**Background**

Small shops, and homes with open kitchens or pictures on the wall, want to light several things from one ceiling outlet and change the aim when the display changes. They need a track light: a ceiling rail 1 m long with three aimable spots, worked from the wall switch. The maker is a factory for household light fittings and plans 100,000 kits a year.

**Goals**

- Spots are hung, moved and taken off from below by hand, without tools. Aiming them must not work them loose.
- The buyer can add spots later, up to six on the rail.
- Each spot turns through at least 300 degrees and tilts from 10 degrees below level to straight down. It stays where it is put and takes no more than 10 N at its front to move.
- Each spot gives at least 400 lm of cool white light in a beam of about 30 degrees, for at most 8 W. The lit lens is hidden from 80 degrees off the beam's axis.
- The kit costs at most 15 euros to make.

**Constraints**

- The fitting fits a ceiling strip 1,200 mm long and hangs no more than 210 mm below the ceiling at any aim.
- The kit weighs at most 1.6 kg, as many ceilings are plasterboard. It is fixed with 4 mm screws.
- Supply is 127 to 220 V, 50 or 60 Hz, on a circuit fused at 10 A. House wires are live, neutral and earth, up to 2.5 mm², from the ceiling.
- Use is indoors and dry (IP20). A standard test finger must not reach live parts.
- Creepage is at least 2.5 mm between live and neutral and to earthed metal, and 5 mm to touchable metal that is not earthed.
- Each spot's hanging carries four times the spot's weight.
- In air of 35 °C no outside surface passes 75 °C.
- Moulds and dies may have one side action at most. Assemblers have hand tools and small presses, and no joint may be set by feel.

# The design

**What the ceiling and the hand ask for**

A spot will weigh about 3 N, so its hanging is sized for 12 N. The harder load comes from the hand. A 10 N push at the front of a level lamp, 78 mm from the axis it turns on, puts 0.8 N·m into the turning stop and from there into the rail. The tilt joint must also hold the lamp's weight. Even the whole 3 N taken 45 mm from the tilt axis is only 0.14 N·m, so I aim at about 0.3 N·m of friction.

**Where mains becomes low voltage**

One driver at the rail's end could feed low voltage to all the spots. To allow for six it would have to give 6 x 5.4 = 32 W, and every buyer of three would pay for it. Each LED would still need its own current control. So the rail carries mains and each spot has its own driver.

The driver could sit in the lamp. Its board is 75 mm long, and behind the LED, clear of the tilt joint, it lengthens the can by about 40 mm. Mains would also run through two moving joints into an unearthed metal head. I put the board flat in a box under the rail, 96 x 36 x 30 mm. Stood on end, the 75 mm board would make that box at least 45 mm deeper and the drop about 230 mm, over the limit of 210. Only isolated 18 V goes down to the lamp.

**A rail that a finger cannot make live**

The rail is extruded 6063 aluminium, 34 x 20 mm, with 1.2 mm walls and a 14 mm slot between 1.6 mm lips. Folded steel is the cheap alternative. The section is about 127 mm², so steel of the same thickness adds 0.65 kg and takes the kit past 2 kg. Thinner sheet would weigh less, but folds cannot form the small ribs and beads that hold the insulation.

Two rigid PVC liners slide behind beads in the rail. Each holds a copper strip of 4.2 x 0.8 mm, or 3.4 mm², which at 10 A carries 3 A/mm². Each liner has a 3 mm opening with a rim 1 mm high along both edges, so that the copper lies at least 1.85 mm deep. Behind a flat liner it would be 0.85 mm, almost within a fingertip's reach. Pegs on the end cap and the feed keep it 4 mm inside the rail's ends, where the cut aluminium is close.

**Bringing in three wires**

The feed sits beyond the rail's end, so nearly all of the slot stays free. It adds 85 mm and the end cap 6 mm, for 1,091 mm in all. Its nose fills the last 32 mm of the slot. Two phosphor bronze contacts run beside the nose and press on the copper, with their tips about 2.4 mm behind its end.

An earth strip in the feed slides under a stud in the rail's back. One screw there both holds the feed and earths the rail. The base carries the live terminals, so it is flame-retardant glass-filled PBT. The cover is PC-ABS, closed by two hooks and a screw.

**Hanging a spot from below**

Sliding spots in from the end is simple, but the end cap must come off for every change. Instead a post on the box's lid enters the slot crosswise and turns about 92 degrees. Two lugs swing over the lips, and two sprung blades wipe on to the copper. Each blade is 0.4 mm phosphor bronze, bent by 0.7 mm, and presses with about 4 N.

Rubber pads under the lips press with about 8 N each. At 12.7 mm from the axis they resist at most 2 x 8 x 12.7 = 0.2 N·m, even with a friction coefficient of 1. The hand can bring 0.8 N·m, so friction alone would let a spot be aimed off the rail. A sprung latch at the far end of the box therefore rises into the slot. It must be pulled down 3.3 mm to clear the rail, and it has 4 mm of travel.

**Friction that nobody sets**

The stem turns in the box's floor between nylon washers. A wave spring is squeezed to 3.8 mm between the floor's upper washer and a stop washer, which the nut tightens on a shoulder. The stem's length, not the assembler, sets the force: 90 N x 0.2 x 8 mm x 2 faces = 0.29 N·m. The stop washer is keyed to the stem, so turning does not undo the nut. Its tab meets a rib after 331 degrees, before the leads twist a full turn.

Tilt works the same way, on a pin cast on the stem. Two disc springs give 145 N x 0.2 x 4.7 mm x 2 = 0.27 N·m. The ends of a slot in the can and its rear cap stop the stem at level and at straight down.

**A can that cools and hides the light**

The can is 90 mm long and up to 55.6 mm across. The LED turns about 4 W into heat. The can's 0.0175 m² of surface at 10 W/m²K rises by about 23 K. Plastic would not spread that heat from the LED, so the can is aluminium, with the LED clamped on a partition inside it.

Turned from bar, each can would start as 0.6 kg of metal and lose most of it as chips. At 300,000 a year and this cost, die casting wins, with only the mouth, the LED's seat and its surround turned.

A faceted reflector and a lens form the beam. The lens lies 14.2 mm behind the mouth, inside a black conical ring. A line from the mouth's edge to the lens's far edge stands at atan((25.1 + 17) / 14.2) = 71 degrees, and beyond that the lens is hidden.

**How the pieces are made**

- Rail and liners are extruded, and the copper is drawn strip. All are cut to length. The rail is powder coated with the earth stud's hole masked.
- Plastic pieces are injection moulded with draft and thin, cored walls. Windows under the lugs and over the copper's pegs let the tools open straight. Only the feed cover needs a slide.
- Stem, rear cap and can are die cast, the stem in zinc for its thread, bore and pin in one piece. Friction faces and thread are masked from the paint.
- Contacts, blades, earth strip and stop washer are stamped. The lens gasket is cut from foam sheet, and the latch spring is coiled.
- The driver board is assembled and soldered in panels.

Screws, nuts, the earth stud, inserts, wave and disc springs, the other washers, rubber pads and the LED are bought.

**Order of assembly**

1. Clinch the stud into the rail. Fit strip and contacts to the feed base, slide it in, tighten the securing screw and close the cover.
2. Slide in liners and copper, then fit the end cap.
3. Build the tilt joint on the stem, thread the leads and screw the rear cap into the can.
4. Solder and seat the LED. Add holder, reflector, foam gasket and lens, and snap in the ring.
5. Put the stem through the box, stack the washers and tighten the nut.
6. Put board and blades on the lid, solder blades and leads, and screw on the pin guard. Fit spring and latch, and close the box.
7. Test each spot and twist it into the rail.

**Check against the brief**

- No tools, not loosened by aiming: met by the quarter turn and the latch, which takes the hand's 0.8 N·m as 0.8 / 0.075 = 11 N on a tongue 13 mm wide.
- Six spots: met; six boxes with their latches take 6 x 97 = 582 mm of the 951 mm of free slot.
- Turn and tilt: met, 331 degrees against 300, and level to straight down.
- Holding and aiming force: to be tested. With a friction coefficient of 0.2 the highest is 6.7 N, for turning a lamp that points straight down (0.29 N·m at 43 mm, its far edge). At 0.3 it reaches the limit of 10 N, so the washers' friction must be measured, and a softer wave spring chosen if it is that high.
- 400 lm at 30 degrees: to be tested. The deep ring and shallow reflector keep roughly 40% of the light inside, which is the price of low glare. The LED must give about 123 lm/W. Its 6500 K is cool white.
- Power: to be tested on a first driver, 6.8 to 7 W expected.
- Lens hidden: met, from 71 degrees against 80.
- Cost: not costed; quotes for the whole kit must be held against the 15 euros before release. Die-cast metalwork, a two-wire rail and drivers sized for one spot serve it.
- Length: met, 1,091 mm of 1,200.
- Drop: met, 96 + √(78² + 43²) = 185 mm of 210 at the worst tilt.
- Mass: not shown yet. Rail, liners and copper make 0.50 kg, feed and end cap about 0.06 kg and three spots about 0.9 kg, so about 1.46 kg of 1.6. The drivers' parts are a guess in this and must be weighed.
- Ceiling screws and house wires: met, with 4.5 mm holes in rail and feed, and clamp terminals for 2.5 mm².
- Supply: to be tested on a first driver.
- 10 A: to be tested. The contact arms narrow to 2.4 x 0.8 mm of bronze and will be the warmest place.
- Test finger and IP20: to be tested on a first rail, also beside a hung spot's blades. The finger's tip, rounded to 2 mm, enters the 3 mm opening by 2 - √(2² - 1.5²) = 0.68 mm. Behind a flat liner that would leave 0.17 mm, which the liner's tolerance can use up. The rims leave 1.85 - 0.68 = 1.17 mm.
- Creepage: to be tested. An estimated 3.1 mm between live and neutral, 3.4 mm to the rail and more than 5 mm from the blades' pins to the stem meet the limits. The driver is drawn as a bare board, so the distances between its components are still open until its layout is drawn and measured.
- Four times the weight: met by calculation. With the lamp level across the rail, moments about the far pad put (12 x 48 + 8 x 25) / 21 = 37 N on one lug, or about 14 MPa in the post's wall. Even three times that, at the lug's sharp corner, is far below the 120 MPa or so at which PBT-GF30 breaks. A pull test should confirm it.
- Surface: to be tested, about 58 °C expected.
- Tooling and labour: met; no tool has more than one slide (feed cover, stem's bore, rear cap's pivot hole), and shoulders set both joints.

design.py (build123d, millimetres) builds the pieces and their assembly, and ends with product, the parts list, where each made piece names the folder of its shop programs. Its other words: bodies: what moves as one, the first standing still; joins: how the copies of a body hold; joints: a tree, each at 0 in the pose drawn; after: joints that move first; holds_by: the pair that keeps a setting, or hand, or load; stops: copies that meet at the end of a range; springs: their two ends; cables: drawn only; order: each copy with the way it comes from, and how far; show: about six seconds of the product at work; stands: false if it is held, hung or bolted down; mounted: what a wall, door or bench holds; bends: pressed aside as the other moves; carries: the load of its use; yearly: how many are made in a year; spec: the ratings, loads, sizes and flows of such a product; turn: leaves its place by turning. Part 1 of 2:

FILE: design.py
"""Track light: a 1 m single-circuit rail with feed and end cap, and three 7 W LED spots."""
from math import cos, radians, tan

from build123d import *


MIN, MID, MAX = Align.MIN, Align.CENTER, Align.MAX
CUT = Mode.SUBTRACT
WALL, DRAFT = 1.6, 0.5  # mouldings

# Rail, a two-wire single-circuit section; z = 0 is its underside
RAIL_L, RAIL_W, RAIL_H, RAIL_WALL = 1000, 34, 20, 1.2
SLOT, LIP = 14, 1.6
BAND, LEAN = 12.5, 4  # above BAND the sides lean in by LEAN degrees
RIB, BEAD, BEAD_Y = (11.2, 12.2), 0.8, 10.1  # ribs and beads that keep the liners
CEILING_HOLES, CEILING_D = (150, 850), 4.5  # for 4 mm screws
CATCH_X = 35  # hole for the end cap's catch
STUD_D, STUD_H = 4.2, 4  # M3 self-clinching standoff, the rail's earth stud
LINER_L = RAIL_L - 1.5  # room to grow when warm
BUS_BACK = 4  # stops keep the copper this far from the rail's ends, inside its liner, for creepage
BUS_L, BUS_H, BUS_T = LINER_L - 2 * BUS_BACK, 4.2, 0.8  # copper for 10 A
BUS_Y, BUS_Z = 12.4, (LIP + RIB[0]) / 2
LINER_MOUTH, LINER_PLAY, BUS_PLAY = 3, 0.4, 0.25
LINER_RIM = 1  # height and thickness of the rims along the liner's mouth, which keep a fingertip off the copper
RAIL_IN = RAIL_W / 2 - RAIL_WALL

# End cap and feed; x = 0 is the rail's end, the nose points to -x
CAP_L, CAP_FILL = 6, 16.5
FEED_L, FEED_FILL, FEED_R, SPINE_W = 85, 32, 3, SLOT - 0.5
NOSE_W, NOSE_LEAD, NOSE_TOP = 30.4, 1.5, RAIL_H - RAIL_WALL - 0.3
TONGUE = (12, WALL)  # width and thickness of the cap's sprung tongue
COVER_X, WELL_D = 22, 6.4
COVER_T = 1.4  # its floor clears a terminal screw on 2.5 mm2 wire
HOOKS, HOOK_L, HOOK_T, HOOK_TOE = [(75, -8), (75, 8)], 3.5, 1.5, 2  # the cover's free end hooks over the base's deck
SECURE_X, STRIP_X, EARTH_X = -37, 8, 43  # screws along the earth strip
STRIP_W, STRIP_T, STRIP_END = 9.5, 2, 5  # earth strip
RAMP_X, RAMP_L, RAMP_ANGLE = SECURE_X - 8, 5, 20  # its tip is bent down to lead it under the stud
DECK = RAIL_H - STUD_H - STRIP_T
M3_FREE, WASHER_T, LOCK_T = 3.4, 0.6, 0.4  # clearance hole, clamp washer and serrated washer
BAY_L, BAY_W, BAY_WALL, BAY_Z = 37, 7.2, 1.2, COVER_T + 0.4  # a walled bay for each contact and its terminal
BAY_Y = (SPINE_W + 0.1 + BAY_W) / 2
FIX_X, TERMINAL_X, POST_TOP = 9, 24, 18  # the contact's own screw; M3 terminal for 1 to 2.5 mm2 wire; their posts' closed ends
CONTACT_T, CONTACT_TIP, CONTACT_PRESS = 0.8, -27, 0.7  # presses with 18 N; its tip lies behind the spine, out of a finger's reach
CONTACT_TOP = BUS_Z + 0.7
BUS_STOP_Y, CAP_STOP_W, FEED_STOP_W = BUS_Y + BUS_T - BUS_PLAY, 3, 1.6  # the copper's stops: outer face and widths
INLET_X, INLET_D, FEED_SCREW = 59, 14, (73, 0)  # for the house wires and a ceiling screw

# Adapter; the origin lies on the post's axis, in the lid's top
BOX_R, BOX_END, BOX_H, BOX_WALL, BOX_DRAFT = 18, 78, 30, 2, 1
FLOOR = BOX_WALL - BOX_H
HANG = 0.3  # gap under the rail
LID_T, LID_SEAT, LID_PLAY = 2.5, -6.6, 0.45
LID_SCREW_X, LID_SCREW_Y = (14.5, 66), 11
LID_SCREWS = [(x, side * LID_SCREW_Y) for x in LID_SCREW_X for side in (-1, 1)]
POST_H, LUG_R, LUG_W, LUG_T = 8, 9.7, 11, 2.6
LUG_Z, TOE_Z = LIP + HANG, BUS_Z + HANG - 0.3  # a blade's toe rises as its leg bends
PAD_D, PAD_H, PAD_Y, PAD_PRESS = 5, 2, 12.7, 0.5  # two rubber pads pull the lugs tight on the lips with 8 N each
PAD_Z = HANG + PAD_PRESS - PAD_H
BLADE_W, BLADE_T, BLADE_Y, BLADE_BEND, BLADE_PRESS = 5, 0.4, 3, 1.2, 0.7  # presses with 3.6 N
BLADE_ROOT, BLADE_BARB = -5, 0.1  # from here to the board a slot of the lid grips it
BLADE_PADS = [(0, side * (BLADE_Y + BLADE_T / 2)) for side in (-1, 1)]
PIN_W, PIN_L, PIN_HOLE, PEG_HOLE = 1.6, 2.2, 1.9, 2.2
BOARD_TOP, BOARD_T, BOARD_X, BOARD_W, TONGUE_X, TONGUE_W = -8, 1.2, (18, 62), 29, -13, 15.2
BOARD_PEGS, BOARD_RIBS, BOARD_SCREW = [(22, 11), (59, -11)], (21, 58), (-9.5, 0)
GUARD_L, GUARD_H, TAP_FREE, TAP_PILOT = 10, 2.4, 3.3, 2.3  # guard over the blades' pins; holes for the 2.9 tapping screws
LED_PADS, LEAD_D, SLEEVE_D, GRIP = [(60.3, 2.1), (60.3, -2.1)], 1.1, 3.2, (26, 9)
LATCH_W, LATCH_PAD, LATCH_TRAVEL = 13, -15.5, 4
LATCH_X, LATCH_FLANGE, LATCH_TOP, LATCH_FOOT = 73.6, 16, 3.6, -23
DISH_H, DISH_DEPTH, LEDGE = 9.5, 2.2, 1  # for the fingertip
SPRING_X, SPRING_D, SPRING_WIRE, SPRING_L, SPRING_FREE = 70.5, 5, 0.5, 16, 21

# Stem, in the adapter's frame; it tilts its head about x
COLLAR_D, COLLAR_T, STEM_R, STEM_END_R = 26, 1.5, 7.4, 4.7
SHIM_T, WAVE_H, DISC_H, RETAINER_T = 0.5, 3.8, 0.5, 0.8  # thin washers; wave spring and disc spring as fitted; the pivot's end washer
COLLAR_Z, STOP_Z = -BOX_H - SHIM_T, FLOOR + SHIM_T + WAVE_H  # the journal's ends: its length sets the wave spring, for 0.3 N m
JOURNAL_D, THREAD, FLATS, STEM_TOP, THREAD_END = 12, 10, 8.4, -17, STOP_Z + 1.7  # M10 x 1 lamp nipple
BORE_R = (2.8, 2)  # for the sleeved leads
PIVOT_Z, PIVOT_D, SHOULDER, EYE_R, EYE_T, CHEEK_T = -76, 6, 9, 6, 5.7, 3.5
CHEEK_X = EYE_T + SHIM_T
DISC_X = CHEEK_X + CHEEK_T + 2 * SHIM_T
PIVOT_END = DISC_X + 2 * DISC_H  # the pivot pin's length sets the disc springs, for 0.27 N m
CORED_R, CORED_DEPTH = (1.42, 1.28), 8  # cast holes for M3 thread-forming screws
STOP_T, STOP_D, STOP_TAB, STOP_REACH, STOP_RIB_R, STOP_ANGLE = 2.5, 20, 4, 14.5, 10.6, 14.5  # pan stop

# Head; z runs from the can's back to its mouth, y is up
CAN_R, CAN_L, MOUTH_R = 27.8, 90, 26.2
CAN_DRAFT = 0.5  # the outside stays as cast
MOUTH_Z, BACK_T, REAR_CAP_R = 73.5, 3.5, 25  # turned bore and rear cap
WEB, SEAT, SEAT_R = (53.5, 57.5), 58.5, 21.5  # partition and LED seat
RECESS_D, RECESS_H, RECESS_LEAD = 19.6, 0.4, 0.2  # the seat is sunk, to take the LED by its corners until the holder is on
LAND = SEAT + RECESS_H
CORE_R, CORE_DRAFT = (25.4, 25.9), (1.3, 1.8)  # cast bores at back and mouth
PIVOT_UP, PIVOT_IN, NOTCH_W, NOTCH_END, CHEEK_R, CHEEK_FOOT = 15, 12, 2 * CHEEK_X, 5.45, 6.2, 15  # knuckle
TIES, TIE_SEAT, TIE_BOSS, TIE_RIB = [(-16.5, -4), (16.5, -4)], 30.5, 32.5, 18.5  # the rear cap's screws, wells, bosses and rib
LEAD_HOLES, LEAD_ROOM_R = [(0, -12.5), (0, 12.5)], 10.4
COB, COB_T, COB_TURN, HOLDER_PITCH = 13.5, 1, 45, 35  # standard 13.5 mm COB; Zhaga screw pitch
HOLDER_R, HOLDER_T, HOLDER_EAR, HOLDER_FOOT = 14, 3.4, 2.8, RECESS_H + 0.1  # its foot clears the land, so that it bears on the LED
FACETS, FACET_ROWS = 18, [(10, 0), (10, 0.6), (12.6, 3.4), (15.1, 7), (17.4, 11)]  # r, z, for a beam of 30 degrees
LENS_R, LENS_T, REFLECTOR_R, REFLECTOR_T = 20, 1.5, 21.6, 1.2
GASKET_D, GASKET_T, GASKET_FITTED = (34.6, 40.6), 2, 1.4  # foam under the lens keeps optics and ring tight
GASKET_Z = SEAT + HOLDER_T + FACET_ROWS[-1][1]
LENS_Z = GASKET_Z + GASKET_FITTED
RING_R, APERTURE_R = MOUTH_R - 0.4, 17
RING_COLLAR, CATCH, BARB, BARB_BACK, ARM_L, ARM_W = 4.3, 13, 0.55, 0.3, 15.5, 8  # the ring's snap arms; their sloped barbs let it be levered out
ARM_PLANES = [Plane.XZ.rotated((0, 0, turn)) for turn in (45, -45)]
GROOVE = (MOUTH_R + BARB, CAN_L - ARM_L + 0.3, CAN_L - CATCH)  # r, z, z, for the barbs

RAIL_Z, SPOT_X, SPOT_PITCH = 134.3, 50, 417
PANS, TILT = (1, -18, 9), 12


def slope(degrees):
    return tan(radians(degrees))


def level(z):
    return Plane.XY.offset(z)


def holder_screws():
    return [place.position for place in PolarLocations(HOLDER_PITCH / 2, 2, COB_TURN).local_locations]


def rail_section():
    side, top = RAIL_W / 2, RAIL_H - RAIL_WALL
    lean, root = (RAIL_H - BAND) * slope(LEAN), BEAD_Y + BEAD
    half = [(side - lean, RAIL_H), (side, BAND), (side, 0), (SLOT / 2, 0), (SLOT / 2, LIP), (BEAD_Y, LIP),
            (BEAD_Y, LIP + BEAD), (root, LIP + BEAD), (root, LIP), (RAIL_IN, LIP), (RAIL_IN, RIB[0]), (root, RIB[0]),
            (root, RIB[0] - BEAD), (BEAD_Y, RIB[0] - BEAD), (BEAD_Y, RIB[1]), (RAIL_IN, RIB[1]), (RAIL_IN - lean, top)]
    with BuildSketch() as section:
        Polygon(*[(-y, z) for y, z in half], *reversed(half), align=None)
        fillet(section.vertices().filter_by(lambda v: (abs(v.X), v.Y) != (side, BAND)), 0.35)
    return section.sketch


def make_rail():
    with BuildPart() as rail:
        with BuildSketch(Plane.YZ):
            add(rail_section())
        extrude(amount=RAIL_L)
        with Locations([(x, 0, RAIL_H) for x in (CATCH_X, *CEILING_HOLES)]):
            Hole(CEILING_D / 2, 2 * RAIL_WALL)
        with Locations((RAIL_L + SECURE_X, 0, RAIL_H)):
            Hole(STUD_D / 2, 2 * RAIL_WALL)
    return rail.part


def liner_section():
    back = BUS_Y + BUS_T
    with BuildSketch() as section:
        with Locations((RAIL_IN, BUS_Z)):
            Rectangle(RAIL_IN - BEAD_Y - BEAD - LINER_PLAY, RIB[0] - LIP - LINER_PLAY, align=(MAX, MID))
        fillet(section.vertices(), 0.5)
        with Locations((back, BUS_Z)):
            Rectangle(back - BEAD_Y - BEAD - LINER_PLAY + LINER_RIM, LINER_MOUTH + 2 * LINER_RIM, align=(MAX, MID))  # rims, between the rail's beads
            Rectangle(BUS_T + BUS_PLAY, BUS_H + BUS_PLAY, align=(MAX, MID), mode=CUT)
            Rectangle(back, LINER_MOUTH, align=(MAX, MID), mode=CUT)
    return section.sketch


def make_liner():
    with BuildPart() as liner:
        with BuildSketch(Plane.YZ):
            add(liner_section())
        extrude(amount=LINER_L / 2, both=True)
    return liner.part


def make_conductor():
    with BuildPart() as conductor:
        Box(BUS_L, BUS_T, BUS_H)
    return conductor.part


def nose(fill, back):
    """Enters the rail: a deck between its ribs and its back, and a hollow spine that fills its slot."""
    reach = fill + NOSE_LEAD
    with BuildPart() as part:
        with BuildSketch(level(BAND)) as deck:
            with Locations((1, 0)):
                Rectangle(reach + 1, NOSE_W, align=(MAX, MID))
            chamfer(deck.vertices().group_by(Axis.X)[0], NOSE_LEAD)
        extrude(amount=DECK - BAND)
        with BuildSketch(level(DECK)):  # guide ribs under the rail's back
            with Locations((1, NOSE_W / 2 - 1.2), (1, 1.2 - NOSE_W / 2)):
                Rectangle(reach - 2, 1.3, align=(MAX, MID))
        extrude(amount=NOSE_TOP - DECK, taper=1)
        with BuildSketch(level(BAND)):
            with Locations((back, 0)):
                Rectangle(fill + back, SPINE_W + 0.1, align=(MAX, MID))
        extrude(amount=-BAND, taper=DRAFT)
        with BuildSketch(level(DECK)):
            with Locations((-WALL, 0)):
                RectangleRounded(fill - 2 * WALL, SPINE_W - 2 * WALL, 1, align=(MAX, MID))
        extrude(amount=WALL - DECK, taper=DRAFT, mode=CUT)
    return part.part


def bus_stops(width):
    """Two pegs with a lead-in, which enter the liners' ends and hold the copper back."""
    root = WALL - 0.1
    with BuildPart() as stops:
        with BuildSketch(level(CONTACT_TOP)) as plan:
            with Locations([(root, side * (BUS_STOP_Y - width / 2)) for side in (-1, 1)]):
                Rectangle(BUS_BACK + root, width, align=(MAX, MID))
            chamfer(plan.vertices().group_by(Axis.X)[0], 0.4)
        extrude(amount=-WALL)
    return stops.part


def stop_windows():
    """The room over the copper's stops, up through the nose's deck."""
    with BuildPart() as windows:
        for end, draft in (CONTACT_TOP, 3), (RAIL_H, -DRAFT):
            with BuildSketch(level(BAND)):
                with Locations([(0.4, side * (BUS_STOP_Y - CAP_STOP_W / 2)) for side in (-1, 1)]):
                    Rectangle(BUS_BACK + 0.8, CAP_STOP_W + 0.6, align=(MAX, MID))
            extrude(amount=end - BAND, taper=draft)
    return windows.part


def tongue_outline():
    with BuildSketch() as outline:
        with Locations((-CAP_FILL, 0)):
            RectangleRounded(CATCH_X - CAP_FILL + 3, TONGUE[0], 1, align=(MAX, MID))
    return outline.sketch


def make_end_cap():
    tip, front = RAIL_H - 0.4, -CAP_FILL - NOSE_LEAD
    with BuildPart() as cap:
        for height, draft in (RAIL_H - BAND, LEAN), (-BAND, DRAFT):
            with BuildSketch(level(BAND)) as flange:
                Rectangle(CAP_L, RAIL_W, align=(MIN, MID))
                fillet(flange.vertices().group_by(Axis.X)[-1], 1)
            extrude(amount=height, taper=draft)
        with BuildSketch(level(RAIL_H)):
            with Locations((CAP_L / 2, 0)):
                RectangleRounded(CAP_L - 3.4, RAIL_W - 3.6, 0.8)
        extrude(amount=WALL - RAIL_H, taper=DRAFT, mode=CUT)
        add(nose(CAP_FILL, 1))
        with Locations([(0, side * (BEAD_Y + 2), BAND) for side in (-1, 1)]):  # skids on the rail's ribs
            Box(CAP_FILL - 2, 1.5, BAND - RIB[1] - 0.05, align=(MAX, MID, MAX))
        add(stop_windows(), mode=CUT)
        add(bus_stops(CAP_STOP_W))
        with BuildSketch(level(DECK)):  # wall that carries the tongue
            with Locations((front, 0)):
                Rectangle(2.6, NOSE_W - 2 * NOSE_LEAD - 0.4, align=(MIN, MID))
            with Locations([(front + 1, side * (SPINE_W / 2 - WALL / 2)) for side in (-1, 1)]):
                Rectangle(CAP_FILL + NOSE_LEAD, 1.3, align=(MIN, MID))
        extrude(amount=NOSE_TOP - DECK, taper=1)
        with BuildSketch(level(NOSE_TOP)):  # sprung tongue, close under the rail's back so that a pull doesn't bend it
            add(tongue_outline())
        extrude(amount=-TONGUE[1])
        with BuildSketch(level(NOSE_TOP)):  # its catch clicks into the rail's back
            with Locations((-CATCH_X, 0)):
                Circle(CEILING_D / 2 - 0.35)
        extrude(amount=tip - NOSE_TOP, taper=DRAFT)
        with Locations(Location((1.2 - CATCH_X, 0, tip), (0, -19, 0))):  # lead-in
            Box(6.6, 6, 3, align=(MID, MID, MIN), mode=CUT)
    return cap.part


def feed_outline(inset=0):
    with BuildSketch() as outline:
        with Locations((FEED_L / 2, 0)):
            Rectangle(FEED_L - 2 * inset, RAIL_W - 2 * inset)
        fillet(outline.vertices().group_by(Axis.X)[-1], max(FEED_R - inset, 0.5))
    return outline.sketch


def bays(x):
    return [(x, side * BAY_Y) for side in (1, -1)]


def make_feed_base():
    with BuildPart() as base:
        with BuildSketch(level(BAND)):
            add(feed_outline())
        extrude(amount=RAIL_H - BAND, taper=LEAN)
        with BuildSketch(level(RAIL_H)):  # open to the ceiling
            add(feed_outline(1.8))
        extrude(amount=DECK - RAIL_H, taper=1, mode=CUT)
        with BuildSketch(level(RAIL_H)):  # way out for the earth strip
            Rectangle(8, STRIP_W + 0.6)
        extrude(amount=DECK - RAIL_H, taper=1, mode=CUT)
        add(nose(FEED_FILL, 0))
        with BuildSketch(level(BAND)):  # register for the cover
            add(feed_outline(WALL + 0.2))
            add(feed_outline(WALL + 0.2 + BAY_WALL), mode=CUT)
            Rectangle(2 * COVER_X, RAIL_W, mode=CUT)
        extrude(amount=-1.5)
        with BuildSketch(level(BAND)):  # the bays' walls keep the wire under its washer, and stray strands from earth
            for side, start in (-1, -1), (1, 0):
                with Locations([(start, y * (BAY_Y + side * (BAY_W + BAY_WALL) / 2)) for y in (1, -1)]):
                    Rectangle(BAY_L - start, BAY_WALL, align=(MIN, MID))
        extrude(amount=BAY_Z - BAND, taper=DRAFT)
        with BuildSketch(level(BAND)):  # stop for the liners, and the contacts' posts
            Rectangle(WALL, NOSE_W - BAY_WALL, align=(MIN, MID))
            Rectangle(WALL, SPINE_W - 2)
            with Locations(bays(FIX_X) + bays(TERMINAL_X)):
                Circle(BAY_W / 2 + 0.4)
        extrude(amount=CONTACT_TOP - BAND, taper=DRAFT)
        add(stop_windows(), mode=CUT)
        add(bus_stops(FEED_STOP_W))
        with Locations([(WALL / 2, side * (BUS_STOP_Y + 0.8), CONTACT_TOP) for side in (-1, 1)]):  # ties the stops to the bays' walls
            Box(WALL - 0.2, 2, WALL, align=(MID, MID, MAX))
        for x, r in (FIX_X, TAP_PILOT / 2), (TERMINAL_X, 2):  # for a tapping screw and a heat-set insert
            with Locations(level(DECK)), Locations(bays(x)):
                Cone(r + 1.3, r + 1.2, POST_TOP - DECK, align=(MID, MID, MIN))
            with Locations(level(CONTACT_TOP)), Locations(bays(x)):
                Cone(r, r - 0.1, POST_TOP - 1.4 - CONTACT_TOP, align=(MID, MID, MIN), mode=CUT)
        with BuildSketch(level(BAND)):  # walls of the earth terminal
            with Locations([(EARTH_X, side * (BAY_W + BAY_WALL) / 2) for side in (1, -1)]):
                Rectangle(BAY_W + 1, BAY_WALL)
        extrude(amount=-3)
        with Locations((*FEED_SCREW, DECK)):
            Cone(CEILING_D / 2 + WALL, CEILING_D / 2 + WALL - 0.1, RAIL_H - DECK, align=(MID, MID, MIN))
        with Locations((*FEED_SCREW, BAND)):
            Cone(CEILING_D / 2, CEILING_D / 2 + 0.1, RAIL_H - BAND, align=(MID, MID, MIN), mode=CUT)
        with BuildSketch(level(DECK)):  # screw holes, inlet, the earth wire's way to its terminal, and windows for the cover's hooks
            with Locations((STRIP_X, 0), (COVER_X, 0)):
                Circle(M3_FREE / 2)
            with Locations((INLET_X, 0)):
                Circle(INLET_D / 2)
                Rectangle(INLET_X - EARTH_X + 4, BAY_W, align=(MAX, MID))
            with Locations([(x - 0.2, y) for x, y in HOOKS]):
                Rectangle(HOOK_L + HOOK_TOE + 0.6, HOOK_T + 0.6, align=(MIN, MID))
        extrude(amount=BAND - DECK, mode=CUT)
    return base.part


def cover_hooks():
    """Two fins at the end wall, notched to slide on to the base's deck, with a lead-in."""
    x, toe, top = HOOKS[0][0], DECK + 0.1, DECK + 2.5
    with BuildPart() as hooks:
        with BuildSketch(level(COVER_T)):
            with Locations([(x - HOOK_TOE, y) for x, y in HOOKS]):
                Rectangle(FEED_L - x + 1, HOOK_T, align=(MIN, MID))
        extrude(amount=top - COVER_T, taper=DRAFT)
        with BuildSketch(Plane.XZ):
            Polygon((x - HOOK_TOE, BAND), (x, BAND), (x, toe), (x - HOOK_TOE + 0.8, toe), (x - HOOK_TOE, toe + 0.4), align=None)
            Polygon((x + HOOK_L, BAND - 2), (FEED_L, BAND - 2), (FEED_L, top), (x + HOOK_L - 0.1, top), align=None)
        extrude(amount=RAIL_W, both=True, mode=CUT)
    return hooks.part


def make_feed_cover():
    with BuildPart() as cover:
        with BuildSketch(level(BAND)):
            add(feed_outline())
        extrude(amount=-BAND, taper=DRAFT)
        fillet(cover.edges().group_by(Axis.Z)[0].filter_by(lambda e: e.center().X > 1), 0.6)
        with BuildSketch(level(BAND)):
            add(feed_outline(WALL))
            Rectangle(10, RAIL_W - 2 * WALL)
        extrude(amount=COVER_T - BAND, taper=DRAFT, mode=CUT)
        with Locations((COVER_X, 0, COVER_T)):  # screw well
            Cone(WELL_D / 2 + 1.4, WELL_D / 2 + 1.2, BAND - COVER_T, align=(MID, MID, MIN))
        with Locations((COVER_X, 0, 0)):
            Cone(WELL_D / 2, WELL_D / 2 - 0.15, BAND - WALL, align=(MID, MID, MIN), mode=CUT)
            Hole(M3_FREE / 2)
        add(cover_hooks())
    return cover.part

def contact_outline():
    """The copper's push on the round tip seats the heel on the bay's inner wall and the tail on its outer one."""
    heel, tail, end, tip_r = BAY_Y - BAY_W / 2 - 0.04, BAY_Y + BAY_W / 2 + 0.04, TERMINAL_X + 4.5, 2.5
    tip = BUS_Y + CONTACT_PRESS - tip_r
    with BuildSketch() as outline:
        Polygon((end, heel + 0.3), (end, tail), (end - 9, tail), (FIX_X - 3, tail - 0.7), (2, heel + 4.2), (CONTACT_TIP, tip + 1.2),
                (CONTACT_TIP, tip - 1.2), (2, heel + 0.6), (4, heel), (FIX_X + 4, heel), align=None)
        with Locations((CONTACT_TIP, tip)):
            Circle(tip_r)
        fillet(outline.vertices().filter_by(lambda v: v.X > CONTACT_TIP), 1)
    return outline.sketch


def make_feed_contact():
    with BuildPart() as contact:
        with BuildSketch():
            add(contact_outline())
            with Locations((FIX_X, BAY_Y), (TERMINAL_X, BAY_Y)):
                Circle(TAP_FREE / 2, mode=CUT)
        extrude(amount=CONTACT_T / 2, both=True)
    return contact.part


def make_earth_strip():
    with BuildPart() as strip:
        with BuildSketch(Plane.XZ):
            with BuildLine():
                flat = Line((EARTH_X + STRIP_END, STRIP_T / 2), (RAMP_X, STRIP_T / 2))
                bend = JernArc(flat @ 1, flat % 1, 1.5 * STRIP_T, RAMP_ANGLE)
                Line(bend @ 1, bend @ 1 + (bend % 1) * RAMP_L)
            trace(line_width=STRIP_T)
        extrude(amount=STRIP_W / 2, both=True)
        fillet(strip.faces().sort_by(Axis.X)[0].edges().sort_by(SortBy.LENGTH)[:2], STRIP_T)
        with Locations((SECURE_X, 0, STRIP_T)):
            Hole(M3_FREE / 2)
        with Locations([(x, 0, STRIP_T) for x in (STRIP_X, COVER_X, EARTH_X)]):
            Hole(1.5)  # M3
    return strip.part


def box_outline(inset=0):
    with BuildSketch() as outline:
        Circle(BOX_R - inset)
        Rectangle(BOX_END - inset, 2 * (BOX_R - inset), align=(MIN, MID))
        fillet(outline.vertices().group_by(Axis.X)[-1], max(2 - inset, 1.15))
    return outline.sketch


def latch_notch():
    """The slider's notch in the box's square end, as seen along x."""
    foot = LATCH_PAD - LATCH_TRAVEL
    with BuildSketch() as notch:
        with Locations((0, foot)):
            Trapezoid(LATCH_W + 0.7, -foot, 90 - DRAFT, align=(MID, MAX), rotation=180)
    return notch.sketch


def make_box():
    mid_wall = BOX_R - 1.5
    with BuildPart() as box:
        with BuildSketch():
            add(box_outline())
        extrude(amount=-BOX_H, taper=BOX_DRAFT)
        fillet(box.edges().group_by(Axis.Z)[0], 1.2)
        with BuildSketch():
            add(box_outline(BOX_WALL))
        extrude(amount=FLOOR, taper=BOX_DRAFT, mode=CUT)
        fillet(box.edges().filter_by_position(Axis.Z, FLOOR - 0.01, FLOOR + 0.01), 0.6)
        with BuildSketch(Plane.YZ.offset(LATCH_X)):
            add(latch_notch())
        extrude(amount=BOX_END - LATCH_X, mode=CUT)
        with Locations([(x, y, FLOOR) for x, y in LID_SCREWS]):  # screw bosses
            Cone(3.15, 2.9, LID_SEAT - FLOOR, align=(MID, MID, MIN))
            Cone(1, 1.2, LID_SEAT - FLOOR, align=(MID, MID, MIN), mode=CUT)
        with BuildSketch(level(FLOOR)):  # ribs that tie the bosses and carry the driver
            with Locations([(x, side * (mid_wall - 1.8)) for x in (*BOARD_RIBS, *LID_SCREW_X) for side in (-1, 1)]):
                Rectangle(1.4, 3.6)
        extrude(amount=BOARD_TOP - BOARD_T - 0.2 - FLOOR, taper=DRAFT)
        with BuildSketch(level(FLOOR)):  # guides of the latch
            with Locations((LATCH_X - 1.6, 0)):
                Rectangle(BOX_END - LATCH_X, LATCH_FLANGE + 3.2, align=(MIN, MID))
                Rectangle(10, 10, mode=CUT)
            with Locations((LATCH_X - 0.2, 0)):
                Rectangle(10, LATCH_FLANGE + 0.4, align=(MIN, MID), mode=CUT)
        extrude(amount=12, taper=DRAFT)
        with Locations((SPRING_X, 0, FLOOR)):  # spring peg
            Cone(1.7, 1.5, SPRING_L - LATCH_TRAVEL - 1.5, align=(MID, MID, MIN))
        with BuildSketch(level(FLOOR)):  # pan stop
            flank = [(-r, r * slope(STOP_ANGLE) - STOP_TAB / 2 / cos(radians(STOP_ANGLE))) for r in (STOP_RIB_R, mid_wall)]
            Polygon(*flank, *[(x, -y) for x, y in reversed(flank)], align=None)  # the tab lies flat on either flank
        extrude(amount=STOP_Z + STOP_T + 2 - FLOOR, taper=DRAFT)
        with BuildSketch(level(FLOOR)):  # cord grip: the leads' sleeve is pressed into this fork
            with Locations([(GRIP[0], GRIP[1] + side * (SLEEVE_D / 2 + 0.65)) for side in (-1, 1)]):
                Rectangle(3, 1.8)
        extrude(amount=5, taper=DRAFT)
        with Locations((0, 0, FLOOR)):
            Hole(JOURNAL_D / 2 + 0.15, BOX_WALL)
    return box.part


def post_outline(inset=0):
    """Two round corners let the post turn in the slot; two square ones end the quarter turn."""
    with BuildSketch() as outline:
        Circle(SPINE_W / 2 - inset)
        with PolarLocations(0, 2, 90):
            Rectangle(SPINE_W / 2 - inset, SPINE_W / 2 - inset, align=(MIN, MIN))
    return outline.sketch


def lug_prisms(height):
    """The lugs' plan, from the lid's underside up."""
    with BuildPart() as prisms:
        with BuildSketch(level(-LID_T)):
            Circle(LUG_R + 0.2)
            Rectangle(LUG_W, 3 * LUG_R, mode=Mode.INTERSECT)
            Rectangle(2 * LUG_W, 9.8, mode=CUT)
        extrude(amount=LID_T + height, taper=3)
    return prisms.part


def lug_windows():
    """The room under the lugs; its ramps lead them on to the rail's lips."""
    with BuildPart() as windows:
        with BuildSketch(Plane.XZ):
            half = [(LUG_W / 2 - 1.5, LUG_Z), (LUG_W / 2, LUG_Z + 0.5), (LUG_W, LUG_Z + 0.5), (LUG_W, -LID_T)]
            Polygon(*reversed(half), *[(-x, z) for x, z in half], align=None)
        extrude(amount=BOX_R, both=True)
        add(lug_prisms(POST_H), mode=Mode.INTERSECT)
    return windows.part


def make_lid():  # with the contact post
    with BuildPart() as lid:
        with BuildSketch():
            add(box_outline(BOX_WALL + LID_PLAY))
            with Locations((LATCH_X - 0.2, 0)):
                Rectangle(10, LATCH_W + 0.4, align=(MIN, MID), mode=CUT)
        extrude(amount=-LID_T)
        with BuildSketch(level(-LID_T)):  # skirt that stiffens the lid between post and screws
            add(box_outline(BOX_WALL + LID_PLAY))
            add(box_outline(BOX_WALL + LID_PLAY + WALL), mode=CUT)
            with Locations((LID_SCREW_X[1], 0)):
                Rectangle(BOX_END, 2 * BOX_R, align=(MIN, MID), mode=CUT)
        extrude(amount=LID_SEAT + LID_T, taper=DRAFT)
        add(lug_prisms(LUG_Z + LUG_T))
        add(lug_windows(), mode=CUT)
        with BuildSketch(level(-LID_T)):
            add(post_outline())
        extrude(amount=LID_T + LUG_Z)
        with BuildSketch(level(LUG_Z)):
            add(post_outline())
        extrude(amount=POST_H - LUG_Z, taper=1)
        with BuildSketch(level(-LID_T)):  # the post's foot stands on the board
            RectangleRounded(BLADE_W + 3.2, 2 * BLADE_Y + 5.4, 1.5)
        extrude(amount=BOARD_TOP + LID_T, taper=1)
        with BuildSketch(level(POST_H)):  # a room for each blade, a web between
            add(post_outline(1.9))
            Rectangle(SLOT, 1.6, mode=CUT)
        extrude(amount=-1 - POST_H, taper=1, mode=CUT)
        with BuildSketch(level(-1)):  # narrower in the foot
            with PolarLocations(BLADE_Y - 0.6, 2, 90):
                Rectangle(2.6, BLADE_W + 0.5)
        extrude(amount=BLADE_ROOT + 1, taper=1, mode=CUT)
        with BuildSketch(level(POST_H)):  # notches for the blades' toes
            with Locations((0, SLOT / 2 - 1), (0, 1 - SLOT / 2)):
                Rectangle(BLADE_W + 0.6, 5)
        extrude(amount=TOE_Z - 1.2 - POST_H, mode=CUT)
        with BuildSketch(level(BLADE_ROOT)):  # slots that grip the blades, so that the solder bears no load
            with Locations(BLADE_PADS):
                Rectangle(BLADE_W + BLADE_BARB, BLADE_T)
        extrude(amount=BOARD_TOP - BLADE_ROOT, mode=CUT)
        with Locations((0, PAD_Y, PAD_Z), (0, -PAD_Y, PAD_Z)):  # seats of the rubber pads
            Box(PAD_D + 0.2, PAD_D + 2, -PAD_Z, align=(MID, MID, MIN), mode=CUT)
        with Locations((*BOARD_SCREW, BOARD_TOP)):  # boss for the board's screw
            Cone(2.9, 3, -LID_T - BOARD_TOP, align=(MID, MID, MIN))
            Cone(TAP_PILOT / 2 + 0.05, TAP_PILOT / 2 - 0.05, -1.3 - BOARD_TOP, align=(MID, MID, MIN), mode=CUT)
        with Locations([(x, y, -LID_T) for x, y in LID_SCREWS]):  # screw wells
            Cone(4.2, 4.3, -LID_T - LID_SEAT, align=(MID, MID, MAX))
        with Locations(LID_SCREWS):
            Cone(2.95, 3.05, -LID_SEAT - WALL, align=(MID, MID, MAX), mode=CUT)
            Hole(TAP_FREE / 2)
        with Locations([(x, y, -LID_T) for x, y in BOARD_PEGS]):  # pegs that locate the driver
            Cone(1.6, 1.7, -LID_T - BOARD_TOP, align=(MID, MID, MAX))
        with Locations([(x, y, BOARD_TOP) for x, y in BOARD_PEGS]):
            Cylinder(0.95, 2.5, align=(MID, MID, MAX))
    return lid.part


def blade_barbs():
    """Bite into the ends of the lid's slot; y = 0 is the board's top."""
    with BuildSketch() as barbs:
        half = [(BLADE_W / 2, 0.8), (BLADE_W / 2 + BLADE_BARB, 1.8), (BLADE_W / 2 + BLADE_BARB, 2)]
        Polygon(*half, *[(-x, y) for x, y in reversed(half)], align=None)
    return barbs.sketch


def make_blade():
    reach, tip = BUS_Y + BLADE_PRESS, BOARD_TOP - PIN_L
    with BuildPart() as blade:
        with BuildSketch(Plane.YZ):
            with BuildLine():
                FilletPolyline((BLADE_Y + BLADE_T / 2, tip), (BLADE_Y + BLADE_T / 2, TOE_Z), (reach + 1, TOE_Z), radius=BLADE_BEND + BLADE_T / 2)
            trace(line_width=BLADE_T)
        extrude(amount=BLADE_W / 2, both=True)
        with BuildSketch(level(tip)):  # round toe
            with Locations((0, reach / 2)):
                SlotOverall(reach, BLADE_W, rotation=90)
        extrude(amount=POST_H - tip, mode=Mode.INTERSECT)
        with Locations([(side * BLADE_W / 2, BLADE_Y, BOARD_TOP) for side in (-1, 1)]):  # solder pin
            Box(BLADE_W - PIN_W, 2, PIN_L, align=(MID, MID, MAX), mode=CUT)
        with BuildSketch(Plane.XZ.offset(-BLADE_Y)):
            with Locations((0, BOARD_TOP)):
                add(blade_barbs())
        extrude(amount=-BLADE_T)
    return blade.part


def board_outline():
    with BuildSketch() as outline:
        with Locations((BOARD_X[0], 0)):
            Rectangle(BOARD_X[1] - BOARD_X[0], BOARD_W, align=(MIN, MID))
            Rectangle(BOARD_X[0] - TONGUE_X, TONGUE_W, align=(MAX, MID))
        fillet(outline.vertices(), 1)
    return outline.sketch


def make_driver():  # isolated flyback, 300 mA at 18 V
    with BuildPart() as board:
        with BuildSketch():
            add(board_outline())
            with Locations(BOARD_PEGS):
                Circle(PEG_HOLE / 2, mode=CUT)
            with Locations(BLADE_PADS):
                Circle(PIN_HOLE / 2, mode=CUT)
            with Locations(BOARD_SCREW):
                Circle(TAP_FREE / 2, mode=CUT)
        extrude(amount=BOARD_T)
    return board.part


def make_guard():  # walls the live pins off from the stem and its leads; z = 0 is the board's underside
    lip = 1.2
    with BuildPart() as guard:
        with BuildSketch():
            RectangleRounded(GUARD_L, TONGUE_W + 0.2 + 2 * lip, 0.5)
            with Locations((BOARD_SCREW[0] / 2, 0)):
                SlotCenterToCenter(-BOARD_SCREW[0], 6.6)
        extrude(amount=-GUARD_H)
        with Locations([(0, side * (TONGUE_W + 0.2 + lip) / 2, 0) for side in (-1, 1)]):  # lips astride the board
            Box(GUARD_L - 2, lip, BOARD_T - 0.2, align=(MID, MID, MIN))
        Box(GUARD_L - 2 * lip, TONGUE_W - 2 * lip, GUARD_H - 1, align=(MID, MID, MAX), mode=CUT)
        with Locations(BOARD_SCREW):
            Hole(TAP_FREE / 2)
    return guard.part


def make_latch():
    face, shelf = BOX_END - 0.2, FLOOR + SPRING_L
    with BuildPart() as latch:
        with Locations((LATCH_X, 0, -LID_T)):  # its shoulders stop under the lid
            Box(1.7, LATCH_FLANGE, -LID_T - LATCH_FOOT, align=(MIN, MID, MAX))
        with BuildSketch(Plane.YZ.offset(LATCH_X)) as pad:  # thumb pad, and the tongue that stands in the slot
            with Locations((0, LATCH_TOP)):
                Rectangle(LATCH_W, LATCH_TOP - LATCH_PAD, align=(MID, MAX))
            chamfer(pad.vertices().group_by(Axis.Y)[-1], 0.4)
        extrude(amount=face - LATCH_X, taper=DRAFT)
        with BuildSketch(Plane.YZ.offset(LATCH_X)):
            with Locations((0, LATCH_TOP - WALL)):
                RectangleRounded(LATCH_W - 2 * WALL, LATCH_TOP - LATCH_PAD - DISH_H - 3 * WALL, 0.8, align=(MID, MAX))
        extrude(amount=face - LATCH_X - WALL, mode=CUT)
        with Locations((face, 0, LATCH_PAD + 0.1)):  # the fingertip lies in a dish and pulls on its ledge
            Box(LEDGE, LATCH_W - 2 * WALL, WALL - 0.1, align=(MIN, MID, MIN))
        with BuildSketch(Plane.YZ.offset(face)):
            with Locations((0, LATCH_PAD + WALL)):
                RectangleRounded(LATCH_W - 2.6, DISH_H, 1.5, align=(MID, MIN))
        extrude(amount=-DISH_DEPTH, taper=3, mode=CUT)
        with BuildSketch(Plane.YZ.offset(LATCH_X)):  # hood over the spring
            with Locations((0, shelf + WALL)):
                Rectangle(SPRING_D + 3.4, WALL + 3, align=(MID, MAX))
            with Locations((0, shelf)):
                Rectangle(SPRING_D + 0.6, 3, align=(MID, MAX), mode=CUT)
        extrude(amount=SPRING_X - SPRING_D / 2 - LATCH_X, taper=DRAFT)
    return latch.part


def make_spring():  # the coil's envelope as fitted
    return washer(SPRING_D - 2 * SPRING_WIRE, SPRING_D, SPRING_L)


def make_stem(stock=0):
    """stock: what the casting has for turning, on collar, journal and thread."""
    under, collar, journal, nipple = COLLAR_Z - COLLAR_T, COLLAR_D / 2 + stock, JOURNAL_D / 2 + stock, THREAD / 2 + stock
    with BuildPart() as stem:
        with BuildSketch(Plane.XZ) as profile:
            Polygon((0, PIVOT_Z), (STEM_END_R, PIVOT_Z), (STEM_R, under - 0.4), (collar, under), (collar, COLLAR_Z + stock), (journal, COLLAR_Z + 2 * stock),
                    (journal, STOP_Z), (nipple, STOP_Z), (nipple, STEM_TOP + stock), (0, STEM_TOP + 1.5 * stock), align=None)
            fillet(profile.vertices().filter_by(lambda v: v.X == STEM_R), 1)
            if not stock:
                chamfer(profile.vertices().group_by(Axis.Y)[-1].sort_by(Axis.X)[-1], 0.6)
        revolve(axis=Axis.Z)
        with BuildSketch(Plane.XZ):  # halved at the eye, where the leads come out
            Polygon((0, PIVOT_Z + SHOULDER), (-STEM_R, PIVOT_Z + SHOULDER + 1), (-STEM_R, PIVOT_Z), (0, PIVOT_Z), align=None)
        extrude(amount=STEM_R, both=True, mode=CUT)
        for r, start, end, draft in (EYE_R, 0, EYE_T, 2), (PIVOT_D / 2, EYE_T, PIVOT_END, 0.7):  # eye and pivot pin
            with BuildSketch(Plane.YZ.offset(start)):
                with Locations((0, PIVOT_Z)):
                    Circle(r)
            extrude(amount=end - start, taper=draft)
        with Locations(Location((PIVOT_END, 0, PIVOT_Z), (0, -90, 0))):
            Cone(*CORED_R, CORED_DEPTH, align=(MID, MID, MIN), mode=CUT)
        with Locations([(side * (FLATS / 2 + 1), 0, STOP_Z) for side in (-1, 1)]):  # flats for the stop washer
            Box(2, THREAD, BOX_H, align=(MID, MID, MIN), mode=CUT)
        add(stem_bore(), mode=CUT)
    return stem.part


def stem_bore():
    """Runs on as a groove across the eye's free side, so that the leads pass through the pivot's axis."""
    with BuildPart() as bore:
        with Locations((0, 0, STEM_TOP + 1)):
            Cone(BORE_R[1], BORE_R[0], STEM_TOP + 2 - PIVOT_Z + EYE_R, align=(MID, MID, MAX))
            Cone(BORE_R[0] - 0.2, BORE_R[0] + 0.7, 2.2, align=(MID, MID, MAX))  # flared mouth
    return bore.part


def stop_outlines():
    """The stop washer's rim with its tab, and its keyed hole."""
    with BuildSketch() as rim:
        Circle(STOP_D / 2)
        Rectangle(STOP_TAB, STOP_REACH, align=(MID, MIN))
        fillet(rim.vertices().filter_by(lambda v: v.Y > 1), 0.6)
    with BuildSketch() as hole:
        Circle(THREAD / 2 + 0.15)
        Rectangle(FLATS + 0.3, STOP_D, mode=Mode.INTERSECT)
    return rim.sketch, hole.sketch


def make_stop_washer():
    rim, hole = stop_outlines()
    with BuildPart() as stop:
        with BuildSketch():
            add(rim)
            add(hole, mode=CUT)
        extrude(amount=STOP_T)
    return stop.part


def cap_slot():
    """The rear cap's slot; its round end stops the stem when the head points straight down."""
    with BuildSketch() as slot:
        with Locations((0, PIVOT_UP - NOTCH_END + NOTCH_W / 2 - 0.1)):
            Circle(NOTCH_W / 2 - 0.1)
            Rectangle(NOTCH_W - 0.2, CAN_R, align=(MID, MIN))
    return slot.sketch


def cheek_outline():
    with BuildSketch() as cheek:
        with Locations((PIVOT_UP, BACK_T)):
            Trapezoid(CHEEK_FOOT, PIVOT_IN + CHEEK_R - BACK_T, 84, align=(MID, MIN))
        fillet(cheek.vertices().group_by(Axis.Y)[-1], 4)
    return cheek.sketch


def make_rear_cap():  # with the knuckle's cheek
    with BuildPart() as cap:
        Cone(REAR_CAP_R - 0.1, REAR_CAP_R, BACK_T, align=(MID, MID, MIN))
        with BuildSketch():
            add(cap_slot())
        extrude(amount=BACK_T, taper=1, mode=CUT)
        with BuildSketch(Plane.YZ.offset(CHEEK_X)):
            add(cheek_outline())
            with Locations((PIVOT_UP, PIVOT_IN)):
                Circle(PIVOT_D / 2 + 0.05, mode=CUT)
        extrude(amount=CHEEK_T)
        with Locations([(x, y, BACK_T) for x, y in TIES]):  # screw wells
            Cone(5.6, 4.6, TIE_BOSS - BACK_T, align=(MID, MID, MIN))
        fillet(cap.edges().filter_by(GeomType.CIRCLE).filter_by(lambda e: e.is_closed and abs(e.center().Z - BACK_T) < 0.01), 0.8)
        with BuildSketch(level(BACK_T)):  # rib that steadies the wells
            with Locations((0, TIES[0][1])):
                Rectangle(2 * TIES[1][0], 3)
        extrude(amount=TIE_RIB - BACK_T, taper=2)
        with BuildSketch(Plane.XZ):  # the leads' sleeve is pressed into this notch, which takes the pull off the LED
            with Locations((0, TIE_RIB)):
                Trapezoid(SLEEVE_D, 4.5, 86, align=(MID, MIN), rotation=180)
        extrude(amount=-2 * TIES[0][1], mode=CUT)
        with Locations(TIES):
            Cone(4.2, 3.1, TIE_SEAT, align=(MID, MID, MIN), mode=CUT)
        with Locations([(x, y, TIE_SEAT) for x, y in TIES]):
            Cone(1.9, 1.7, TIE_BOSS - TIE_SEAT, align=(MID, MID, MIN), mode=CUT)
    return cap.part


def can_notch():
    """The notch in the can's top, as seen along -y; its round end stops the stem when the head is level."""
    with BuildSketch() as notch:
        with Locations((0, PIVOT_IN + NOTCH_END - NOTCH_W / 2)):
            Circle(NOTCH_W / 2)
            Trapezoid(NOTCH_W + 0.9, PIVOT_IN + 1, 88, align=(MID, MAX))
    return notch.sketch


def core_radius(z):
    """Radius of the can's cast bores."""
    if z <= WEB[0]:
        return CORE_R[0] - z * slope(CORE_DRAFT[0])
    return CORE_R[1] - (CAN_L - z) * slope(CORE_DRAFT[1])


def can_casting(rim=0, stock=0):
    """rim, stock: what is faced off the mouth, and off the LED's seat and the land round it."""
    mouth, seat, land, recess = CAN_L + rim, SEAT + stock, LAND + stock, RECESS_D / 2 - stock
    with BuildPart() as casting:
        with BuildSketch(Plane.XZ) as profile:
            Polygon((0, WEB[0]), (core_radius(WEB[0]), WEB[0]), (core_radius(0), 0), (CAN_R - CAN_L * slope(CAN_DRAFT), 0), (CAN_R + rim * slope(CAN_DRAFT), mouth),
                    (core_radius(mouth), mouth), (core_radius(WEB[1]), WEB[1]), (SEAT_R + 1, WEB[1]), (SEAT_R - stock, land),
                    (recess + RECESS_LEAD, land), (recess, land - RECESS_LEAD), (recess - stock, seat), (0, seat), align=None)
            fillet(profile.vertices().filter_by(lambda v: v.Y in WEB and v.X > SEAT_R + 2), 1.5)
            fillet(profile.vertices().group_by(Axis.Y)[0], 0.4)
        revolve(axis=Axis.Z)
        with BuildSketch(Plane.XZ):
            add(can_notch())
        extrude(amount=-CAN_R, mode=CUT)
        with Locations([(x, y, TIE_BOSS) for x, y in TIES]):  # bosses that meet the rear cap's wells
            Cone(3.1, 3.8, WEB[0] - TIE_BOSS, align=(MID, MID, MIN))
            Cone(*CORED_R, CORED_DEPTH, align=(MID, MID, MIN), mode=CUT)
        for places, (top, foot) in (LEAD_HOLES, (1.75, 1.5)), (holder_screws(), CORED_R):
            with Locations(level(WEB[0])), Locations(places):
                Cone(foot, top, LAND + 0.3 - WEB[0], align=(MID, MID, MIN), mode=CUT)
    return casting.part


def make_can():
    r, z0, z1 = GROOVE
    with BuildPart() as can:
        add(can_casting())
        chamfer(can.edges().group_by(Axis.Z)[-1].sort_by(SortBy.RADIUS)[-1], 0.4)
        for radius, start, end in (MOUTH_R, MOUTH_Z, CAN_L), (r, z0, z1):  # bore and groove for the ring
            with Locations((0, 0, start)):
                Cylinder(radius, end - start, align=(MID, MID, MIN), mode=CUT)
    return can.part


def holder_rooms():
    """Rooms for the LED and its two leads; the sloped sides square the LED as the holder comes down."""
    with BuildPart() as rooms:
        with BuildSketch():
            Rectangle(COB + 1.3, COB + 1.3, rotation=COB_TURN)
        extrude(amount=COB_T, taper=25)
        with PolarLocations(LEAD_ROOM_R, 2, 90):
            Box(5.4, 3.4, 2.2, align=(MID, MID, MIN))
    return rooms.part

def make_holder():  # clamps the LED on its seat
    with BuildPart() as holder:
        with Locations((0, 0, HOLDER_FOOT)):
            Cone(HOLDER_R, HOLDER_R - 0.1, HOLDER_T + 1.1 - HOLDER_FOOT, align=(MID, MID, MIN))
        with BuildSketch(level(HOLDER_FOOT)):  # ears
            SlotCenterToCenter(HOLDER_PITCH, 7, rotation=COB_TURN)
            with Locations(holder_screws()):
                Circle(M3_FREE / 2, mode=CUT)
        extrude(amount=HOLDER_EAR - HOLDER_FOOT)
        with Locations((0, 0, HOLDER_T)):  # seat of the reflector
            Cylinder(FACET_ROWS[0][0] + 2.2, 2, align=(MID, MID, MIN), mode=CUT)
        add(holder_rooms(), mode=CUT)
        with Locations((0, 0, COB_T)):  # window
            Cylinder(5.5, 0.6, align=(MID, MID, MIN), mode=CUT)
        with Locations((0, 0, COB_T + 0.6)):
            Cone(5.5, 7.8, HOLDER_T - COB_T - 0.6, align=(MID, MID, MIN), mode=CUT)
    return holder.part


def make_reflector():
    (throat, _), *_, (mouth, top) = FACET_ROWS
    rim = top + GASKET_FITTED + REFLECTOR_T
    with BuildPart() as reflector:
        with BuildSketch(Plane.XZ):
            Polygon((0, 0), (throat + 2, 0), (throat + 2, 1.2), *[(r + 1.6, z) for r, z in FACET_ROWS[2:-1]], (mouth + 0.9, top - REFLECTOR_T),
                    (REFLECTOR_R, top - REFLECTOR_T), (REFLECTOR_R - 0.1, rim), (LENS_R + 0.45, rim), (LENS_R + 0.45, top), (0, top), align=None)
        revolve(axis=Axis.Z)
        for r, z in FACET_ROWS:
            with BuildSketch(level(z)):
                RegularPolygon(r, FACETS)
        loft(ruled=True, mode=CUT)
    return reflector.part


def make_gasket():  # at its free thickness
    return washer(*GASKET_D, GASKET_T)


def make_lens():
    with BuildPart() as lens:
        with BuildSketch(Plane.XZ):
            with BuildLine():
                Polyline((0, LENS_T), (LENS_R, LENS_T), (LENS_R, 0), (9, 0))
                TangentArc((0, -2), (9, 0), tangent=(1, 0))  # gathers the light that misses the reflector
                Line((0, -2), (0, LENS_T))
            make_face()
        revolve(axis=Axis.Z)
    return lens.part


def arm_outline(length):
    """A snap arm of the ring, as seen from outside."""
    with BuildSketch() as arm:
        Trapezoid(ARM_W + 1.5, ARM_L, 87, align=(MID, MIN), rotation=180)
        Rectangle(2 * ARM_W, length, align=(MID, MAX), mode=Mode.INTERSECT)
    return arm.sketch


def make_ring():
    """z = 0 is the can's mouth."""
    foot, inside, barb = LENS_Z + LENS_T - CAN_L, RING_R - 1.15, MOUTH_R + BARB - 0.05
    with BuildPart() as arms:
        with BuildSketch(Plane.XZ):
            Polygon((inside, -RING_COLLAR), (inside + 0.3, -ARM_L), (MOUTH_R - 0.3, -ARM_L), (barb, -CATCH - BARB_BACK - 0.4), (barb, -CATCH - BARB_BACK),
                    (MOUTH_R - 0.07, 0.04 - CATCH), (RING_R, -RING_COLLAR), align=None)
        revolve(axis=Axis.Z)
        with BuildSketch(*ARM_PLANES):
            add(arm_outline(ARM_L))
        extrude(amount=CAN_R, both=True, mode=Mode.INTERSECT)
    with BuildPart() as ring:
        with BuildSketch(Plane.XZ):
            Polygon((RING_R - 0.05, 0), (RING_R - 0.7, 0), (APERTURE_R, foot + 0.7), (APERTURE_R, foot), (APERTURE_R + 1, foot),
                    (inside - 0.9, -RING_COLLAR), (RING_R, -RING_COLLAR), align=None)
        revolve(axis=Axis.Z)
        add(arms.part)
        with BuildSketch():  # nick for a small screwdriver
            with Locations((0, RING_R)):
                Rectangle(3, 2)
        extrude(amount=-RING_COLLAR, taper=1, mode=CUT)
    return ring.part


def make_led():
    with BuildPart() as led:
        Box(COB, COB, COB_T, rotation=(0, 0, COB_TURN), align=(MID, MID, MIN))
        Cylinder(5.2, COB_T + 0.5, align=(MID, MID, MIN))
    return led.part


def washer(bore, outside, thickness, end=MIN):
    with BuildPart() as part:
        Cylinder(outside / 2, thickness, align=(MID, MID, end))
        Hole(bore / 2)
    return part.part


def clamp_washer():
    with BuildPart() as part:
        Box(7, 7, WASHER_T, align=(MID, MID, MIN))
        Hole(1.6)
    return part.part


def rubber_pad():
    with BuildPart() as part:
        Cylinder(PAD_D / 2, PAD_H, align=(MID, MID, MIN))
        fillet(part.edges().group_by(Axis.Z)[-1], 1.6)
    return part.part


def nut(d, flats, height):
    with BuildPart() as part:
        with BuildSketch():
            RegularPolygon(flats / 2, 6, major_radius=False)
            Circle(d / 2, mode=CUT)
        extrude(amount=height)
    return part.part


def screw(d, length):
    """Pan head with a cross recess."""
    head, height = {2.9: 5.5, 3: 5.6}[d], 2.4
    with BuildPart() as part:
        Cylinder(head / 2, height, align=(MID, MID, MIN))
        fillet(part.edges().group_by(Axis.Z)[-1], height / 2)
        Cylinder(d / 2, length, align=(MID, MID, MAX))
        with Locations((0, 0, height)):
            for turn in 0, 90:
                Box(head / 2, d / 5, height, rotation=(0, 0, turn), mode=CUT)
    return part.part


RAIL = Pos(0, 0, RAIL_Z)
FEED = RAIL * Pos(RAIL_L, 0, 0)
ADAPTERS = [RAIL * Pos(SPOT_X + k * SPOT_PITCH, 0, -HANG) for k in range(len(PANS))]
STEMS = [adapter * Rot(0, 0, pan) for adapter, pan in zip(ADAPTERS, PANS)]
PIVOTS = [stem * Pos(0, 0, PIVOT_Z) * Rot(0, 90, 0) for stem in STEMS]
HEADS = [stem * Pos(0, 0, PIVOT_Z) * Rot(90 + TILT, 0, 0) * Pos(0, -PIVOT_UP, -PIVOT_IN) for stem in STEMS]
FLIP = Rot(180, 0, 0)

if __name__ == "__main__":
    def copies(piece, frames, *places):
        return [frame * place * piece for frame in frames for place in places or [Pos()]]

    sides, terminals = (Pos(), Rot(0, 0, 180)), [Pos(*at) for at in bays(TERMINAL_X)]
    earth, secure = [FEED * Pos(x, 0, DECK) * FLIP for x in (EARTH_X, SECURE_X)]
    clamps = [*[FEED * at * Pos(0, 0, CONTACT_TOP - CONTACT_T) * FLIP for at in terminals], earth]
    middle = [RAIL * Pos(RAIL_L / 2, 0, 0) * side for side in sides]
    assembly = Compound(children=[
        RAIL * make_rail(),  # Rail-1
        FEED * Pos(SECURE_X, 0, RAIL_H) * FLIP * washer(3, STUD_D, STUD_H),  # Earth stud-1
        *copies(make_liner(), middle),  # Liner
        *copies(make_conductor(), middle, Pos(0, BUS_Y + BUS_T / 2, BUS_Z)),  # Conductor
        RAIL * Rot(0, 0, 180) * make_end_cap(),  # End cap-1
        FEED * make_feed_base(),  # Feed base-1
        FEED * make_feed_cover(),  # Feed cover-1
        *copies(make_feed_contact(), [FEED * Pos(0, 0, CONTACT_TOP - CONTACT_T / 2)], Pos(), FLIP),  # Feed contact
        *copies(screw(2.9, 9.5), [FEED], *[Pos(*at, CONTACT_TOP - CONTACT_T) * FLIP for at in bays(FIX_X)]),  # Contact screw
        *copies(washer(3, 4, 4, MAX), [FEED * at for at in terminals], Pos(0, 0, CONTACT_TOP) * FLIP),  # Terminal insert
        *copies(clamp_washer(), clamps),  # Terminal washer
        *copies(screw(3, 8), clamps[:2], Pos(0, 0, WASHER_T)),  # Terminal screw
        FEED * Pos(0, 0, DECK) * make_earth_strip(),  # Earth strip-1
        *copies(washer(3.2, 6, LOCK_T), [earth * Pos(0, 0, WASHER_T), secure]),  # Earth lock washer
        earth * Pos(0, 0, WASHER_T + LOCK_T) * screw(3, 6),  # Earth screw-1
        FEED * Pos(STRIP_X, 0, BAND) * FLIP * screw(3, 6),  # Strip screw-1
        secure * Pos(0, 0, LOCK_T) * screw(3, 6),  # Securing screw-1
        FEED * Pos(COVER_X, 0, BAND - WALL) * FLIP * screw(3, 8),  # Cover screw-1
        *copies(make_box(), ADAPTERS),  # Adapter box
        *copies(make_lid(), ADAPTERS),  # Adapter lid
        *copies(screw(2.9, 9.5), ADAPTERS, *[Pos(x, y, LID_SEAT + WALL) for x, y in LID_SCREWS]),  # Lid screw
        *copies(rubber_pad(), ADAPTERS, *[side * Pos(0, PAD_Y, PAD_Z) for side in sides]),  # Friction pad
        *copies(make_blade(), ADAPTERS, *sides),  # Contact blade
        *copies(make_driver(), ADAPTERS, Pos(0, 0, BOARD_TOP - BOARD_T)),  # Driver board
        *copies(make_guard(), ADAPTERS, Pos(0, 0, BOARD_TOP - BOARD_T)),  # Pin guard
        *copies(screw(2.9, 9.5), ADAPTERS, Pos(*BOARD_SCREW, BOARD_TOP - BOARD_T - GUARD_H) * FLIP),  # Board screw
        *copies(make_latch(), ADAPTERS),  # Latch
        *copies(make_spring(), ADAPTERS, Pos(SPRING_X, 0, FLOOR)),  # Latch spring
        *copies(make_stem(), STEMS),  # Stem
